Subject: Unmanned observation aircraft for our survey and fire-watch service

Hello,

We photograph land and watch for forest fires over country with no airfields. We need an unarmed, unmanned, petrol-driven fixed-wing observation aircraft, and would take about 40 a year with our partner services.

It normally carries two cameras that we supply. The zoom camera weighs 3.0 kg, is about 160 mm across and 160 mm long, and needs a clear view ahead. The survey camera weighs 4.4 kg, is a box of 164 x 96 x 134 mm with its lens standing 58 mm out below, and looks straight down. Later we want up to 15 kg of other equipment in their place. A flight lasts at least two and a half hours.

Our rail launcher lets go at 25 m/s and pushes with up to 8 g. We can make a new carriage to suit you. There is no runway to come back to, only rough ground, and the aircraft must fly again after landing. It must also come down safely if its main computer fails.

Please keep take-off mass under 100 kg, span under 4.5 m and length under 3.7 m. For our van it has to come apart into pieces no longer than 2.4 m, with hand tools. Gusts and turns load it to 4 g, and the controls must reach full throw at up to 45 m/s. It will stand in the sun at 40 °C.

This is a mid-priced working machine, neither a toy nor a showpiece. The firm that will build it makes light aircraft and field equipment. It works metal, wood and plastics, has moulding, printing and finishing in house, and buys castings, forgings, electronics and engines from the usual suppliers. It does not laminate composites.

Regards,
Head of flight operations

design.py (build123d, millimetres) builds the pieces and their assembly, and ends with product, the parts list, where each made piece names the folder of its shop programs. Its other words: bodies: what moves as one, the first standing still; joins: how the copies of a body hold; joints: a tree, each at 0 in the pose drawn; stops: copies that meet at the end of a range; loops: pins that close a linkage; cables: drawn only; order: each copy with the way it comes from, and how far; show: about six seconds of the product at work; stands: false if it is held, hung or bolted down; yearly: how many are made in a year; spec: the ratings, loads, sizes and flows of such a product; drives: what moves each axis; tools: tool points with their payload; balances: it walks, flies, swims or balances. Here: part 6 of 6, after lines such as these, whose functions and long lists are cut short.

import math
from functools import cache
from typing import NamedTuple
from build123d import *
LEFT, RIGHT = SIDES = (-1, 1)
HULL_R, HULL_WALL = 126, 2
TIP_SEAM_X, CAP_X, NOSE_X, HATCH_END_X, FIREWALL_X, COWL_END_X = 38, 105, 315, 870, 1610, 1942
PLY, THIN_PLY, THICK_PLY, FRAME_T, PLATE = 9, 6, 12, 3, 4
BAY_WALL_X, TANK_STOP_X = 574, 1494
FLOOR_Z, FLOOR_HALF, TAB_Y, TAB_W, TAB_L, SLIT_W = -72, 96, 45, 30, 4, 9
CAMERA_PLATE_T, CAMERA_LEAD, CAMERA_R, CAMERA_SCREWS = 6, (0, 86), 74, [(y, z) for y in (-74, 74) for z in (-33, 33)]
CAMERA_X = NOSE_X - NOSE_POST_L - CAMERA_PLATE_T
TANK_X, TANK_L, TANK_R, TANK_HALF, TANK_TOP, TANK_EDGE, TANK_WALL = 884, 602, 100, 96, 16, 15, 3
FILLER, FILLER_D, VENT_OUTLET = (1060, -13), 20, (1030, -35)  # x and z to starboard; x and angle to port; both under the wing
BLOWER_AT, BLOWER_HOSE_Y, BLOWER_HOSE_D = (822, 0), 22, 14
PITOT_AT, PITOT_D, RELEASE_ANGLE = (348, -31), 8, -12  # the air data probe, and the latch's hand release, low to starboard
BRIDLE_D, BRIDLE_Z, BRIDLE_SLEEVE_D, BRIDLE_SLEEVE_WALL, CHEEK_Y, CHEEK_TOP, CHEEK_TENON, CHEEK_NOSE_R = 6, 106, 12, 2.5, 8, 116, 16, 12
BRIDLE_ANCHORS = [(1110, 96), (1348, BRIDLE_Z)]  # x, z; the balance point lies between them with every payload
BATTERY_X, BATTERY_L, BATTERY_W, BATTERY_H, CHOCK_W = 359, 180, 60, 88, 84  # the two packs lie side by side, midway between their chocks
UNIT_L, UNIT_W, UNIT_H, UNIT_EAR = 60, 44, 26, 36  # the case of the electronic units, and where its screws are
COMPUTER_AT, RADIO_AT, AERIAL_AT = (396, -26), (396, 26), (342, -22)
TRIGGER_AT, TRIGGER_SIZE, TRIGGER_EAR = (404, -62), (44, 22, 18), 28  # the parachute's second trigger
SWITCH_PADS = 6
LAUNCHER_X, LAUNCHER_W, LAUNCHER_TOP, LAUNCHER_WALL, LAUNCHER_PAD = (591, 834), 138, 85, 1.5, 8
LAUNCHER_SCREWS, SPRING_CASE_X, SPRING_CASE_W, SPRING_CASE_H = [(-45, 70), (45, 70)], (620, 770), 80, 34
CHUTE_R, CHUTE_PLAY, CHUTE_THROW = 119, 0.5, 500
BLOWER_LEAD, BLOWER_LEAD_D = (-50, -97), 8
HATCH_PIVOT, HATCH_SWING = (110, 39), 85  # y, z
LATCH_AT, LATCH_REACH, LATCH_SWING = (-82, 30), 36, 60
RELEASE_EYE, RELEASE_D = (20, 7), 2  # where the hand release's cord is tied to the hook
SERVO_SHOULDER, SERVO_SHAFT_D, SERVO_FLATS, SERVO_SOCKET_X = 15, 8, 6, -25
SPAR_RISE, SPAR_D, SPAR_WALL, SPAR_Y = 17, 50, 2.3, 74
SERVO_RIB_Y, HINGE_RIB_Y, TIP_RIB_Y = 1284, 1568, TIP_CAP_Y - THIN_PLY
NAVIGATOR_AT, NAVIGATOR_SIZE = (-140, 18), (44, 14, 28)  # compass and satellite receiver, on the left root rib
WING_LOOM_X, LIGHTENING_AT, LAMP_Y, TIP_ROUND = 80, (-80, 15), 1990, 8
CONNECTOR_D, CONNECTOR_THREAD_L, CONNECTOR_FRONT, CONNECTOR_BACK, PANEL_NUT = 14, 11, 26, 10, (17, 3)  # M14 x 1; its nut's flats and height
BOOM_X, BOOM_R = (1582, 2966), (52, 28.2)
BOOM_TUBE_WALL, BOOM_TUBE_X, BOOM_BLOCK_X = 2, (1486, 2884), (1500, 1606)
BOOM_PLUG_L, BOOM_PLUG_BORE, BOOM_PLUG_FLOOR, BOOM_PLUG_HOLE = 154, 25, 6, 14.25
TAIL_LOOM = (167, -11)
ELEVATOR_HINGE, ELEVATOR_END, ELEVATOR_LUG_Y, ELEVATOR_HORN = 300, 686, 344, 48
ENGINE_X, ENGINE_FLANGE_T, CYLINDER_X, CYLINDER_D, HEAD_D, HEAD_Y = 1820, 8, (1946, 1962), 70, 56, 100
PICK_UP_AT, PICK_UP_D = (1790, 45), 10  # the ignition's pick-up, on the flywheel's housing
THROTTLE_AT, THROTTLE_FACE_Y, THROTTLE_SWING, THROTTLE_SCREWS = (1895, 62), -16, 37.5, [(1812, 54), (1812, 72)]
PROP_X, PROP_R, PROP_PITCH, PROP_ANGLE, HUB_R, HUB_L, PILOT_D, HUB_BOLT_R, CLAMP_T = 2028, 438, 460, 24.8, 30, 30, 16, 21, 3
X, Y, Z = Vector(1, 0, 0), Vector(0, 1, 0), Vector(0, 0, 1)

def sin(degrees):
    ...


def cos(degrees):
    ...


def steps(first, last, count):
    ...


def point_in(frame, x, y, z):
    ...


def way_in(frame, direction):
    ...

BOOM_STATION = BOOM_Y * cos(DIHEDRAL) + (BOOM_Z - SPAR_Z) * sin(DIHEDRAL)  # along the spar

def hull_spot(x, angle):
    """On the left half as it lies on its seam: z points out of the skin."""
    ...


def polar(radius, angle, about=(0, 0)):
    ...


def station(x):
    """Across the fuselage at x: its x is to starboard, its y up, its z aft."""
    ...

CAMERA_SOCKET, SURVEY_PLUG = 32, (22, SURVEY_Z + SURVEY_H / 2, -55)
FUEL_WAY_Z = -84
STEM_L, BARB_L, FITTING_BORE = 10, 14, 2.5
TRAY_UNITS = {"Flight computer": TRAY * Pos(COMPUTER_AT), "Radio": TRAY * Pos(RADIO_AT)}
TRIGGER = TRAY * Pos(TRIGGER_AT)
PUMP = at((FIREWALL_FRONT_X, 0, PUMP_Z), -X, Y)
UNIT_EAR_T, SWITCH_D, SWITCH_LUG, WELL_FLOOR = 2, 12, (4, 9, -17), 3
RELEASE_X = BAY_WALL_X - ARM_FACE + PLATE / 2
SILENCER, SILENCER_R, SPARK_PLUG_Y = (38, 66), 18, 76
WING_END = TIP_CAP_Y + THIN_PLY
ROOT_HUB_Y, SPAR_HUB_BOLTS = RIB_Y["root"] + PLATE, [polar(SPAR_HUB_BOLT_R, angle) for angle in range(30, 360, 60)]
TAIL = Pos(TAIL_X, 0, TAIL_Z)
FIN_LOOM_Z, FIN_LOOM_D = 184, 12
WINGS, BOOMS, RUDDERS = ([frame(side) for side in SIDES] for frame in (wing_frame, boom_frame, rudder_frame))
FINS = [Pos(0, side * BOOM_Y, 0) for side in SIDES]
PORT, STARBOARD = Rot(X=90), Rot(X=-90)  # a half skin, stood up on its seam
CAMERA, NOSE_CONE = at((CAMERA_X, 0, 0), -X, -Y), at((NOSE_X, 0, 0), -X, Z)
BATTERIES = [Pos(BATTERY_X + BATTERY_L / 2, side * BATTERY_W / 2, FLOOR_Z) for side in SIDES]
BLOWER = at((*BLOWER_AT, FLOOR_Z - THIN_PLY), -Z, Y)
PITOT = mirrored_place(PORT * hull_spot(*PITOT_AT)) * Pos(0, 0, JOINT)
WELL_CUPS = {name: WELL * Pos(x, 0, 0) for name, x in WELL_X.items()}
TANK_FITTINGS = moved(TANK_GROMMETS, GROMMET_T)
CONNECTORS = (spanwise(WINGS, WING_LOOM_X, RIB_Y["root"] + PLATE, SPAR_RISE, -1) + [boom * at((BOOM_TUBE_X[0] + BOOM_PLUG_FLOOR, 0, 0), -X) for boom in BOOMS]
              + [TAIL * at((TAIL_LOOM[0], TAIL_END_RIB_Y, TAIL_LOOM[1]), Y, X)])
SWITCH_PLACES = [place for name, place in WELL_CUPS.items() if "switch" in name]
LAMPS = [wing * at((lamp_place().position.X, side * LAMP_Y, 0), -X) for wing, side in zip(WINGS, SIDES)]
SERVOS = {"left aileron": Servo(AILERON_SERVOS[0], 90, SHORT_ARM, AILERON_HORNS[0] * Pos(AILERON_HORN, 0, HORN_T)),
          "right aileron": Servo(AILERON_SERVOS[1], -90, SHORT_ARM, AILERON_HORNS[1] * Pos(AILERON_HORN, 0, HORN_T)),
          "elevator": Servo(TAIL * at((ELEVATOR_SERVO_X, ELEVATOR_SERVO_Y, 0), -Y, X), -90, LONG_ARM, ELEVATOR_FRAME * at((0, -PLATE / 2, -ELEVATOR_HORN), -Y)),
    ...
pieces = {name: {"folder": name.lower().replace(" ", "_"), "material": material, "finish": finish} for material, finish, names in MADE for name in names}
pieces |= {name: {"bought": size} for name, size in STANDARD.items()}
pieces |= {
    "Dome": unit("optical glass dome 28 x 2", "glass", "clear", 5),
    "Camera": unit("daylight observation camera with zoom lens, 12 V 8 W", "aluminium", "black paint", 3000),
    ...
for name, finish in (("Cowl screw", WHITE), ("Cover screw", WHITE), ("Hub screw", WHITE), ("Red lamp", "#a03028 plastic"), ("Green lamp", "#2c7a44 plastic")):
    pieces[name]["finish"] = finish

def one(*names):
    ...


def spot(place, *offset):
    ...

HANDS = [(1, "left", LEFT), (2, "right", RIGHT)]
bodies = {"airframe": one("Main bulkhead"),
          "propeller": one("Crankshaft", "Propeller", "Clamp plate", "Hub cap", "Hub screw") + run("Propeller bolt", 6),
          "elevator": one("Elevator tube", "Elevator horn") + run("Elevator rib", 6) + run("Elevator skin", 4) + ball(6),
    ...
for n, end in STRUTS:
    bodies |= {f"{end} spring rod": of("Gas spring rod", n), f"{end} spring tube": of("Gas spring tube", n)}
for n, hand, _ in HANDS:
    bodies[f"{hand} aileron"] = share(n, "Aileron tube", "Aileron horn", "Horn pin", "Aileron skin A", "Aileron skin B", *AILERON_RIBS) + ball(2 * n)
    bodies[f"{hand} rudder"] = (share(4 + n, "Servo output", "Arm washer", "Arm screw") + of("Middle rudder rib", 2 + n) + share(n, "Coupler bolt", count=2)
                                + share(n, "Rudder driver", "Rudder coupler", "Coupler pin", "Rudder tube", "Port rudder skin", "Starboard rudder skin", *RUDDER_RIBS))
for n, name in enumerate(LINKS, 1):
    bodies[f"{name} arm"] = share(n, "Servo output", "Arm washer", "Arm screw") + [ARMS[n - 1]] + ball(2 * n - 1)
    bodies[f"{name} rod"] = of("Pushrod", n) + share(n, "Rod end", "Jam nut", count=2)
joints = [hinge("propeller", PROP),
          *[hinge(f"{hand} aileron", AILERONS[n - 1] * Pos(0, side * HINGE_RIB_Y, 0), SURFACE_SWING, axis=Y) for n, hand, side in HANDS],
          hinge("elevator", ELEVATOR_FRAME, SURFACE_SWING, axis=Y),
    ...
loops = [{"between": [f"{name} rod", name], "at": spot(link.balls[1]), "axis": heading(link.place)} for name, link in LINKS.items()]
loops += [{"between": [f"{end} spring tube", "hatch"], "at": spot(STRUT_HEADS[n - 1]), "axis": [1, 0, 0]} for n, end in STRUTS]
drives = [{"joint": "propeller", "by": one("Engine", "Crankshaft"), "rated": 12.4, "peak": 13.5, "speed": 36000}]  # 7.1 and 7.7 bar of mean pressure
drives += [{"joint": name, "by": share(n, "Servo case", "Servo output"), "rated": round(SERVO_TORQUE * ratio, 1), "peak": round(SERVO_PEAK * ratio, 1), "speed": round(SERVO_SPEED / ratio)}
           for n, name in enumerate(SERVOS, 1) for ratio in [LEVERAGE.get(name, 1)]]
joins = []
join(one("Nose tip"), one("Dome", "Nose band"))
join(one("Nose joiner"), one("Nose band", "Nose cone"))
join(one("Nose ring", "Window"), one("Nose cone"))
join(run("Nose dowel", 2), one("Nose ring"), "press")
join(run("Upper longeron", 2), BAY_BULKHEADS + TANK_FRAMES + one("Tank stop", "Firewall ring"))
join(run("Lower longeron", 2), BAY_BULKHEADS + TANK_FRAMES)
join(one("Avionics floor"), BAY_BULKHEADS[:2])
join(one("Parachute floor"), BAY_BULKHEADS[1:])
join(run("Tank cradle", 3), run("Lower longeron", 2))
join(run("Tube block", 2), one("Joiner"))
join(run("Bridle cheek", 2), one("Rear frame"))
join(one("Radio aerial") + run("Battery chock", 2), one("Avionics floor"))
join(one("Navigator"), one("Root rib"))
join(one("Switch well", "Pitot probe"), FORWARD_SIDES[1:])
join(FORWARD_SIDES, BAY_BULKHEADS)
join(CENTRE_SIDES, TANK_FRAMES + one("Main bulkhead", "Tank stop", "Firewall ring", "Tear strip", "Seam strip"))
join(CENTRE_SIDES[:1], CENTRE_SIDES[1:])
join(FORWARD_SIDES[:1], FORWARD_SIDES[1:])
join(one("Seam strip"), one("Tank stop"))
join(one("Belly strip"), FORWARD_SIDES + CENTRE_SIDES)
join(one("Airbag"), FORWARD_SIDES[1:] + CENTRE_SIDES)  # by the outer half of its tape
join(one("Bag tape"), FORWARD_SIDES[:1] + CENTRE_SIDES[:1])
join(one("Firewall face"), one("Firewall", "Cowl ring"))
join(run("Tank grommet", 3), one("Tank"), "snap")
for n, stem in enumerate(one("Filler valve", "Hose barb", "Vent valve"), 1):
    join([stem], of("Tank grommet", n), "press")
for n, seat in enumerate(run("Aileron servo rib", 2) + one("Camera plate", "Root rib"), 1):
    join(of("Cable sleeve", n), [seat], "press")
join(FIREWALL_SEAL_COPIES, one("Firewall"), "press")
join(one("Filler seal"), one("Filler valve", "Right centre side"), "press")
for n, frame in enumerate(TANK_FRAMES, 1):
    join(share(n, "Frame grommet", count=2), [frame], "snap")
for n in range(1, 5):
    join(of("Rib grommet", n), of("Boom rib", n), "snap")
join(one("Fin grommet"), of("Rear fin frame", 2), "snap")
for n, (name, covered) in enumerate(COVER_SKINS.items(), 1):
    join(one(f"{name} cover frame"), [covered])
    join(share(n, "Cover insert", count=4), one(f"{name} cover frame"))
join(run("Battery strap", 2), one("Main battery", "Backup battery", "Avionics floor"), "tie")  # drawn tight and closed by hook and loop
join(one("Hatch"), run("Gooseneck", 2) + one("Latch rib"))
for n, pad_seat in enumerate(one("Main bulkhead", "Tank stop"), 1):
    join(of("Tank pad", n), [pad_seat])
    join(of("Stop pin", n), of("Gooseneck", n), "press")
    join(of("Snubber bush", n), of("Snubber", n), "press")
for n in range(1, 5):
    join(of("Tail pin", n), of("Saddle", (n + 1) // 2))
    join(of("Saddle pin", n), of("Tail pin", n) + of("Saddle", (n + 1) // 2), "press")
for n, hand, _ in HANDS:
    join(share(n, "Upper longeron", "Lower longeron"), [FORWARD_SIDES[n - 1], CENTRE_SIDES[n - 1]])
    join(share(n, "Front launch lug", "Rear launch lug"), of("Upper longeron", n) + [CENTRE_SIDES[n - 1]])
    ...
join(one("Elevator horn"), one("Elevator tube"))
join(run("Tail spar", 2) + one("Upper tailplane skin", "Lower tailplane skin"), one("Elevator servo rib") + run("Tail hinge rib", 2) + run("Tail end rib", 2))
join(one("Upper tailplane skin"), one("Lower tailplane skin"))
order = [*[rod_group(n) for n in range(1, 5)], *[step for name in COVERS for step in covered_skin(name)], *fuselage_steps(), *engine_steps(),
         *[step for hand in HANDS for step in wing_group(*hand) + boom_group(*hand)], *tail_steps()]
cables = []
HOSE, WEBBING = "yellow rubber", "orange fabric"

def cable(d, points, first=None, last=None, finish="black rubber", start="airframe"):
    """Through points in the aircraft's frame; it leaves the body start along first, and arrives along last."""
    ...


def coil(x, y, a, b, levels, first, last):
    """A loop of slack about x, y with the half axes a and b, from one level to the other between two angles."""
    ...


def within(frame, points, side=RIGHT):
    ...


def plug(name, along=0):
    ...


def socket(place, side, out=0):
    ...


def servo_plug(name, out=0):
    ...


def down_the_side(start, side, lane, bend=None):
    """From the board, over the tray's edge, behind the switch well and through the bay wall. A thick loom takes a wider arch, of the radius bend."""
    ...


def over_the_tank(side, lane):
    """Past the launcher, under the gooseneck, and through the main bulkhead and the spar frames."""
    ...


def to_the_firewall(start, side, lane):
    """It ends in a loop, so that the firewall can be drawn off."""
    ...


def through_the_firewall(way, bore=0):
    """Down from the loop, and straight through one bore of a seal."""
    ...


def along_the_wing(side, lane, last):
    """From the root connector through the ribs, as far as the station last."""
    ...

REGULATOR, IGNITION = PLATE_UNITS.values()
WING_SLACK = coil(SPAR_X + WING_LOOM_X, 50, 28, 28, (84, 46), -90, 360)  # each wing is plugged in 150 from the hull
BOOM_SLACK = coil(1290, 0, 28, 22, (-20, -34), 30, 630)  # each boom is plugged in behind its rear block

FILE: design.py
for n, hand, side in HANDS:
    wing, boom, outward = WINGS[n - 1], BOOMS[n - 1], way_in(WINGS[n - 1], Y * side)
    cable(7, down_the_side(plug(f"{hand} wing"), side, (0, -6), 24) + over_the_tank(side, (0, -6)) + within(Location(), WING_SLACK + [(1278, 87, 51)], side) + [point_in(CONNECTORS[n - 1], 0, 0, CONNECTOR_FRONT)], Z, outward)
    cable(4, along_the_wing(side, (0, 6), SERVO_RIB_Y) + within(wing, [(WING_LOOM_X + 2, SERVO_RIB_Y - 40, 33), (WING_LOOM_X + 2, SERVO_RIB_Y + 30, 33), (WING_LOOM_X + 6, SERVO_RIB_Y + 66, 22),
                                                                       (70, SERVO_RIB_Y + 70, 10)], side) + [servo_plug(f"{hand} aileron")], outward, -outward)
    cable(3, along_the_wing(side, (-7, -2), SERVO_RIB_Y) + within(wing, [(WING_LOOM_X - 3, SERVO_RIB_Y - 40, 33), (WING_LOOM_X - 3, SERVO_RIB_Y + 40, 33), (WING_LOOM_X, HINGE_RIB_Y, 15),
                                                                        (WING_LOOM_X, WING_END, 15), (20, LAMP_Y - 30, 12), (-90, LAMP_Y, 2)], side) + [point_in(LAMPS[n - 1], 0, 0, -4)], outward)
    cable(5, along_the_wing(side, (4, -3), BOOM_STATION) + within(boom, [(1285, -23, -11), (1314, -9, -16), *BOOM_SLACK, (1322, -14, -24), (1356, 0, -6), (1400, 0, -14), (1428, 0, -12)], side) + [point_in(CONNECTORS[n + 1], 0, 0, CONNECTOR_FRONT)], outward, X)
    for dy, end in ((-3, f"{hand} rudder"), (3, "elevator"))[:n]:
        tube_run = within(boom, [(BOOM_TUBE_X[0] + BOOM_PLUG_FLOOR + CONNECTOR_BACK, dy, 0), *[(x, dy, 0) for x in steps(BOOM_X[0], BOOM_TUBE_X[1] - 6, 12)]])
        if end == "elevator":
            slack = [(x, y, z) for x, z, y in coil(2800, 182, 24, 20, (6, -2), -90, -450)]  # the tailplane is plugged in before it goes onto its pins
            fin_run = within(FINS[1], [(2903, 4, 148), (2901, 3, 174), (2882, 0, FIN_LOOM_Z), (2850, 3, 176), *slack, (2773, 4, 176), (2788, 7, 203)])
            cable(4, tube_run + fin_run + [point_in(CONNECTORS[4], 0, 0, CONNECTOR_FRONT)], X, -Y)
            cable(4, [point_in(CONNECTORS[4], 0, 0, -CONNECTOR_BACK), point_in(TAIL, TAIL_LOOM[0], ELEVATOR_LUG_Y, -2), servo_plug(end, 50), servo_plug(end)], -Y, -Y)
        else:
            cable(4, tube_run + [servo_plug(end, 45), servo_plug(end)], X, way_in(RUDDERS[0], Y))
    spark_plug = Vector(CYLINDER_X[n - 1] + 6, side * SPARK_PLUG_Y, 48)
    cable(4, [socket(IGNITION, LEFT) + Y * side * 2.5, (1706, 20 + 18 * side, -8), (1730, 44 * side, -8), (1770, side * 76, 8), (1850, side * 74, 32), (1900, side * 67, 42),
              (spark_plug.X - 24, side * 66, 61), (spark_plug.X - 7, side * 70, 61), spark_plug], X, -Z)
cable(3, within(WINGS[0], [(NAVIGATOR_AT[0] + NAVIGATOR_SIZE[0] / 2, 122, NAVIGATOR_AT[1]), (-89, 124, 16), *[(LIGHTENING_AT[0], y, LIGHTENING_AT[1]) for y in (140, 153)],
                           (-58, 174, 33), (0, 173, 50), (58, 172, 33), (WING_LOOM_X, ROOT_HUB_Y + CONNECTOR_BACK, SPAR_RISE)], LEFT), X, way_in(WINGS[0], Y))

cable(4, down_the_side(plug("latch"), LEFT, (-6, 3)) + [(654, LATCH_AT[0], -27), (658, LATCH_AT[0], -6), servo_plug("latch")], Z, -X)
cable(4, down_the_side(plug("launcher"), LEFT, (0, 7)) + [(622, -84, -42), (640, -LAUNCHER_W / 2, -50)], Z, Y)
cable(4, down_the_side(plug("blower"), LEFT, (6, 6))[:6] + [(556, -72, -40), (BAY_WALL_X - 22, BLOWER_LEAD[0], FLOOR_Z - 3), (BAY_WALL_X - 14, BLOWER_LEAD[0], -92), (BAY_WALL_X + 4, *BLOWER_LEAD),
                                                            (SPRING_CASE_X[1], *BLOWER_LEAD), point_in(BLOWER, -21.2, -21.2, 14)], Z, X + Y)
cable(BLOWER_HOSE_D, [point_in(BLOWER, BLOWER_HOSE_Y, 0, z) for z in (UNIT_H + 6, UNIT_H + 20)], finish=HOSE)
cable(5, to_the_firewall(plug("regulator"), LEFT, (6.5, 0)) + [*through_the_firewall(0), (1685, -94, 20), (1708, -78, 8), (1703, -63, 0), socket(REGULATOR, LEFT)], Z, -X)
cable(4, [socket(REGULATOR, RIGHT), (1712, -14, 4), (ENGINE_X - 70, 0, 0)], X, X)
cable(3, to_the_firewall(plug("engine", -10), RIGHT, (-7, -4)) + [*through_the_firewall(1, 2), (1696, 84, 21), (1724, 56, 18), (1726, 0, 17), (1716, -34, 11), (1698, -42, 2), socket(REGULATOR, 0)], Z, -X)  # parks the propeller
cable(3, [socket(IGNITION, 0), (1700, 43, 3), (1740, 42, 6), (PICK_UP_AT[0] - PICK_UP_D / 2, PICK_UP_AT[1] - 4, 0)], X, X)  # times the spark
cable(4, to_the_firewall(plug("engine", -5), RIGHT, (-7, 2)) + [*through_the_firewall(1), (1684, 84, 17), (1710, 76, 9), (1707, 60, 0), socket(IGNITION, RIGHT)], Z, -X)
cable(4, to_the_firewall(plug("engine"), RIGHT, (0, 6)) + [(1578, 72, 20), (1578, 62, -30), point_in(PUMP, UNIT_L / 2, 0, 18)], Z, -Y)
cable(4, to_the_firewall(plug("engine", 5), RIGHT, (7, 2)) + [*through_the_firewall(1, 1), (1710, 66, 50), servo_plug("throttle", 22) - X * 8, servo_plug("throttle")], Z, -Y)
for name, battery, side in zip(("main battery", "backup battery"), BATTERIES, SIDES):
    rise = within(Location(), [(560, 31, -7), (566, 30, 4), (567, 42, 57), (559, 32, 75), (546, 20, 75), (537, 11, 57)], side)
    cable(6, [point_in(battery, BATTERY_L / 2 + 8, 0, BATTERY_H - 30), *rise, plug(name)], X, -Z, "red rubber")
cable(4, [point_in(WELL_CUPS["charge socket"], 0, 0, 1 - CONNECTOR_BACK), (387, 76, -4), (390, 82, 30), (402, 74, 78), (460, 52, 98), (524, 34, 84), plug("charge socket")], Z, -Z, "red rubber")
POLES = [("main switch", 0, -SWITCH_LUG[0], -1), ("backup switch", 0, SWITCH_LUG[0], 1), ("ignition switch", 1, 0, -1), ("arming switch", 2, 0, 1)]
for name, n, u, way in POLES:
    for side, reach in zip(SIDES, (12, 17)):
        lug, pad = point_in(SWITCH_PLACES[n], u, side * SWITCH_LUG[1], SWITCH_LUG[2]), plug(name, side * SWITCH_PADS / 2)
        bend, x = [(lug.X + way * reach * sin(a), lug.Y, lug.Z + reach * (1 - cos(a))) for a in (45, 90)], lug.X + way * reach
        arch = [(x + (pad.X - x) * f, 80 + (pad.Y - 80) * f, z) for f, z in ((0, 24), (0, 46), (0.25, 72), (0.7, 76), (0.96, 58))]
        cable(3, [lug, *bend, (x, lug.Y + 4, 2), *arch, pad], X * way, -Z, "red rubber")
cable(RELEASE_D, [point_in(SERVOS["latch"].place, *RELEASE_EYE, SERVO_SHOULDER + PLATE / 2), (RELEASE_X, *polar(HULL_R + 2, RELEASE_ANGLE))], finish=WEBBING, start="latch")  # the latch's hand release
COMPUTER, RADIO = TRAY_UNITS.values()
cable(6, [socket(COMPUTER, RIGHT), (421, -22, 79), (446, -4, 76), plug("computer")], Z, -Z)
cable(5, [point_in(TRIGGER, 0, 0, TRIGGER_SIZE[2] + 6), (416, -58, 84), (460, -44, 96), (512, -36, 92), plug("trigger")], Z, -Z)
cable(4, [socket(RADIO, RIGHT), (438, 27, 86), plug("radio")], Z, -Z)
cable(3, [(*AERIAL_AT, FLOOR_Z + 6), (*AERIAL_AT, 50), (358, 8, 80), socket(RADIO, LEFT) - Y * 3], Z, -Z)

for dy, over, end in ((-2.5, (430, -20, 92), plug("camera") + Y * 2), (2.5, (360, 20, 86), socket(RADIO, LEFT) + Y * 2)):
    cable(4, [point_in(CAMERA, -dy, CAMERA_R + 4, CAMERA_SOCKET), (CAMERA_X - 6, dy, CAMERA_LEAD[1] - 2), (NOSE_X + 14, dy, CAMERA_LEAD[1] - 4), over, end], X, -Z)
cable(4, [point_in(station(NOSE_X), SURVEY_PLUG[0], SURVEY_PLUG[1] + 8, SURVEY_PLUG[2]), (272, 16, 87), (292, 5, 92), (NOSE_X + 14, 0, CAMERA_LEAD[1] + 6), (400, -20, 102), (440, -32, 90), plug("camera") - Y * 2], Z, -Z)
for dx in (-1.6, 1.6):  # total and static pressure
    cable(3, [point_in(PITOT, dx, 0, -8), *[(x + dx, y, z) for x, y, z in ((353, 88, -48), (356, 84, -20), (356, 84, 24), (360, 72, 68), (372, 10, 94))], socket(COMPUTER, LEFT) + X * dx], -way_in(PITOT, Z), -Z, HOSE)
FEED_BARB, PICK_UP, VENT_BARB = (point_in(TANK_FITTINGS[n], 0, 0, z) for n, z in ((1, 5 + BARB_L), (1, -STEM_L - BARB_L), (2, 5 + BARB_L)))
OUTLET = PORT * hull_spot(*VENT_OUTLET)
cable(6, [PICK_UP, (TANK_X + TANK_L / 2, 0, TANK_WALL + 3.5 - TANK_R)], -X, -X, HOSE)  # draws from the tank's floor
cable(6, [FEED_BARB, (1528, -18, -74), (1528, -38, -40), (1526, -16, 4), (1526, 30, 5), (1526, 48, -26), (1540, 25, -51), socket(PUMP, RIGHT)], X, X, HOSE)  # 200 of slack, for drawing off the firewall
cable(6, [socket(PUMP, LEFT), (1550, -14, -55), (1545, -8, -72), (1558, 0, -86), *through_the_firewall(2)[1:4], (1630, 0, FUEL_WAY_Z), (1660, 0, -79), (1695, -12, -64), (1735, -50, -44), (1775, -58, -6),
          (1830, -54, 24), (1870, -42, 39), (THROTTLE_AT[0] - 9, THROTTLE_FACE_Y, 44)], -X, Y, HOSE)  # on the side away from the silencer
cable(6, [VENT_BARB, (930, -43, 57), (958, -56, 62), (990, -86, 46), (998, -102, 16), (1001, -104, -14), (1007, -96, -39), (1022, -90, -58), *[point_in(OUTLET, 0, 0, z) for z in (-7, 8)]],
      Z, way_in(OUTLET, Z), HOSE)  # rises over the cradle, and vents outside, to port of the airbag and the air inlet
# The bridle's two legs, aramid line of 20 kN, are spliced round the sleeves; the rear one lies over the front one and its eye, so both rise freely out of the slot. They are 1216 and 1196 long
# to their link, which then stands at x 1280, 1300 over the axis: the aircraft hangs level, and 5 degrees nose down with the full payload. Their slack is stowed in the pack
for (x, z), lift in zip(BRIDLE_ANCHORS, (-BRIDLE_D - 1, 0)):
    eye = [(u, 0, v) for u, v in (polar((BRIDLE_SLEEVE_D + BRIDLE_D) / 2 + 0.3, angle, (x, z)) for angle in range(90, -151, -60))]
    way = [(u, 0, BRIDLE_Z + lift) for u in (LAUNCHER_X[1] - LAUNCHER_WALL - CHUTE_PLAY, TANK_X)] + [(u, 0, eye[0][2]) for u in (BRIDLE_ANCHORS[0][0] - 60, x - 15)]
    cable(BRIDLE_D, way + eye, X, None, WEBBING)

product = {
    "name": "Twin-boom pusher observation aircraft",
    "yearly": 40,
    "pieces": pieces, "bodies": bodies, "joins": joins, "joints": joints, "loops": loops, "drives": drives, "cables": cables, "order": order,
    "stops": [{"joint": "hatch", "at": HATCH_SWING, "between": one("Stop pin", "Front bulkhead")}],
    "tools": [{"on": "Camera plate-1", "at": spot(CAMERA), "payload_kg": 15}],  # in the nose, in place of the two cameras; it brings the balance point from 47 to 26 % of the mean chord, which 7 degrees of elevator trim
    "stands": False, "balances": True,  # it flies, leaves from a rail by its four spools, and lands by parachute on its airbag
    "show": [{"move": {"propeller": 720, "throttle": THROTTLE_SWING}, "seconds": 1, "steady": True},
             {"move": {"propeller": 1800, "left aileron": 20, "right aileron": -20, "left rudder": 25, "right rudder": 25, "elevator": -20}, "seconds": 1, "steady": True},
             {"move": {"propeller": 3240, "left aileron": -20, "right aileron": 20, "left rudder": -25, "right rudder": -25, "elevator": 20}, "seconds": 1.4, "steady": True},
             {"move": {"propeller": 3960 - PROP_ANGLE, "throttle": -THROTTLE_SWING, "left aileron": 0, "right aileron": 0, "left rudder": 0, "right rudder": 0, "elevator": 0}, "seconds": 1},
             {"move": {"latch": LATCH_SWING}, "seconds": 0.5},
             {"move": {"hatch": HATCH_SWING}, "seconds": 0.7},
             {"move": {"parachute": CHUTE_THROW}, "seconds": 0.6}],
    "spec": {"size": [3320, 4010, None], "volts": 24, "watts": 300,
             "flows": [{"of": "petrol", "bar": 0.05, "in": spot(TANK_FITTINGS[0], 0, 0, BARB_L), "out": spot(TANK_FITTINGS[1], 0, 0, BARB_L), "bore": 2}],
             "grams": 75000,
             "loads": [{"joint": "propeller", "newton_metres": 28}, {"joint": "elevator", "newton_metres": 8},  # the propeller's is a firing stroke; the surfaces' are at full throw and 45 m/s
                       *[{"joint": f"{hand} {name}", "newton_metres": moment} for _, hand, _ in HANDS for name, moment in (("aileron", 3), ("rudder", 4))]]},
}
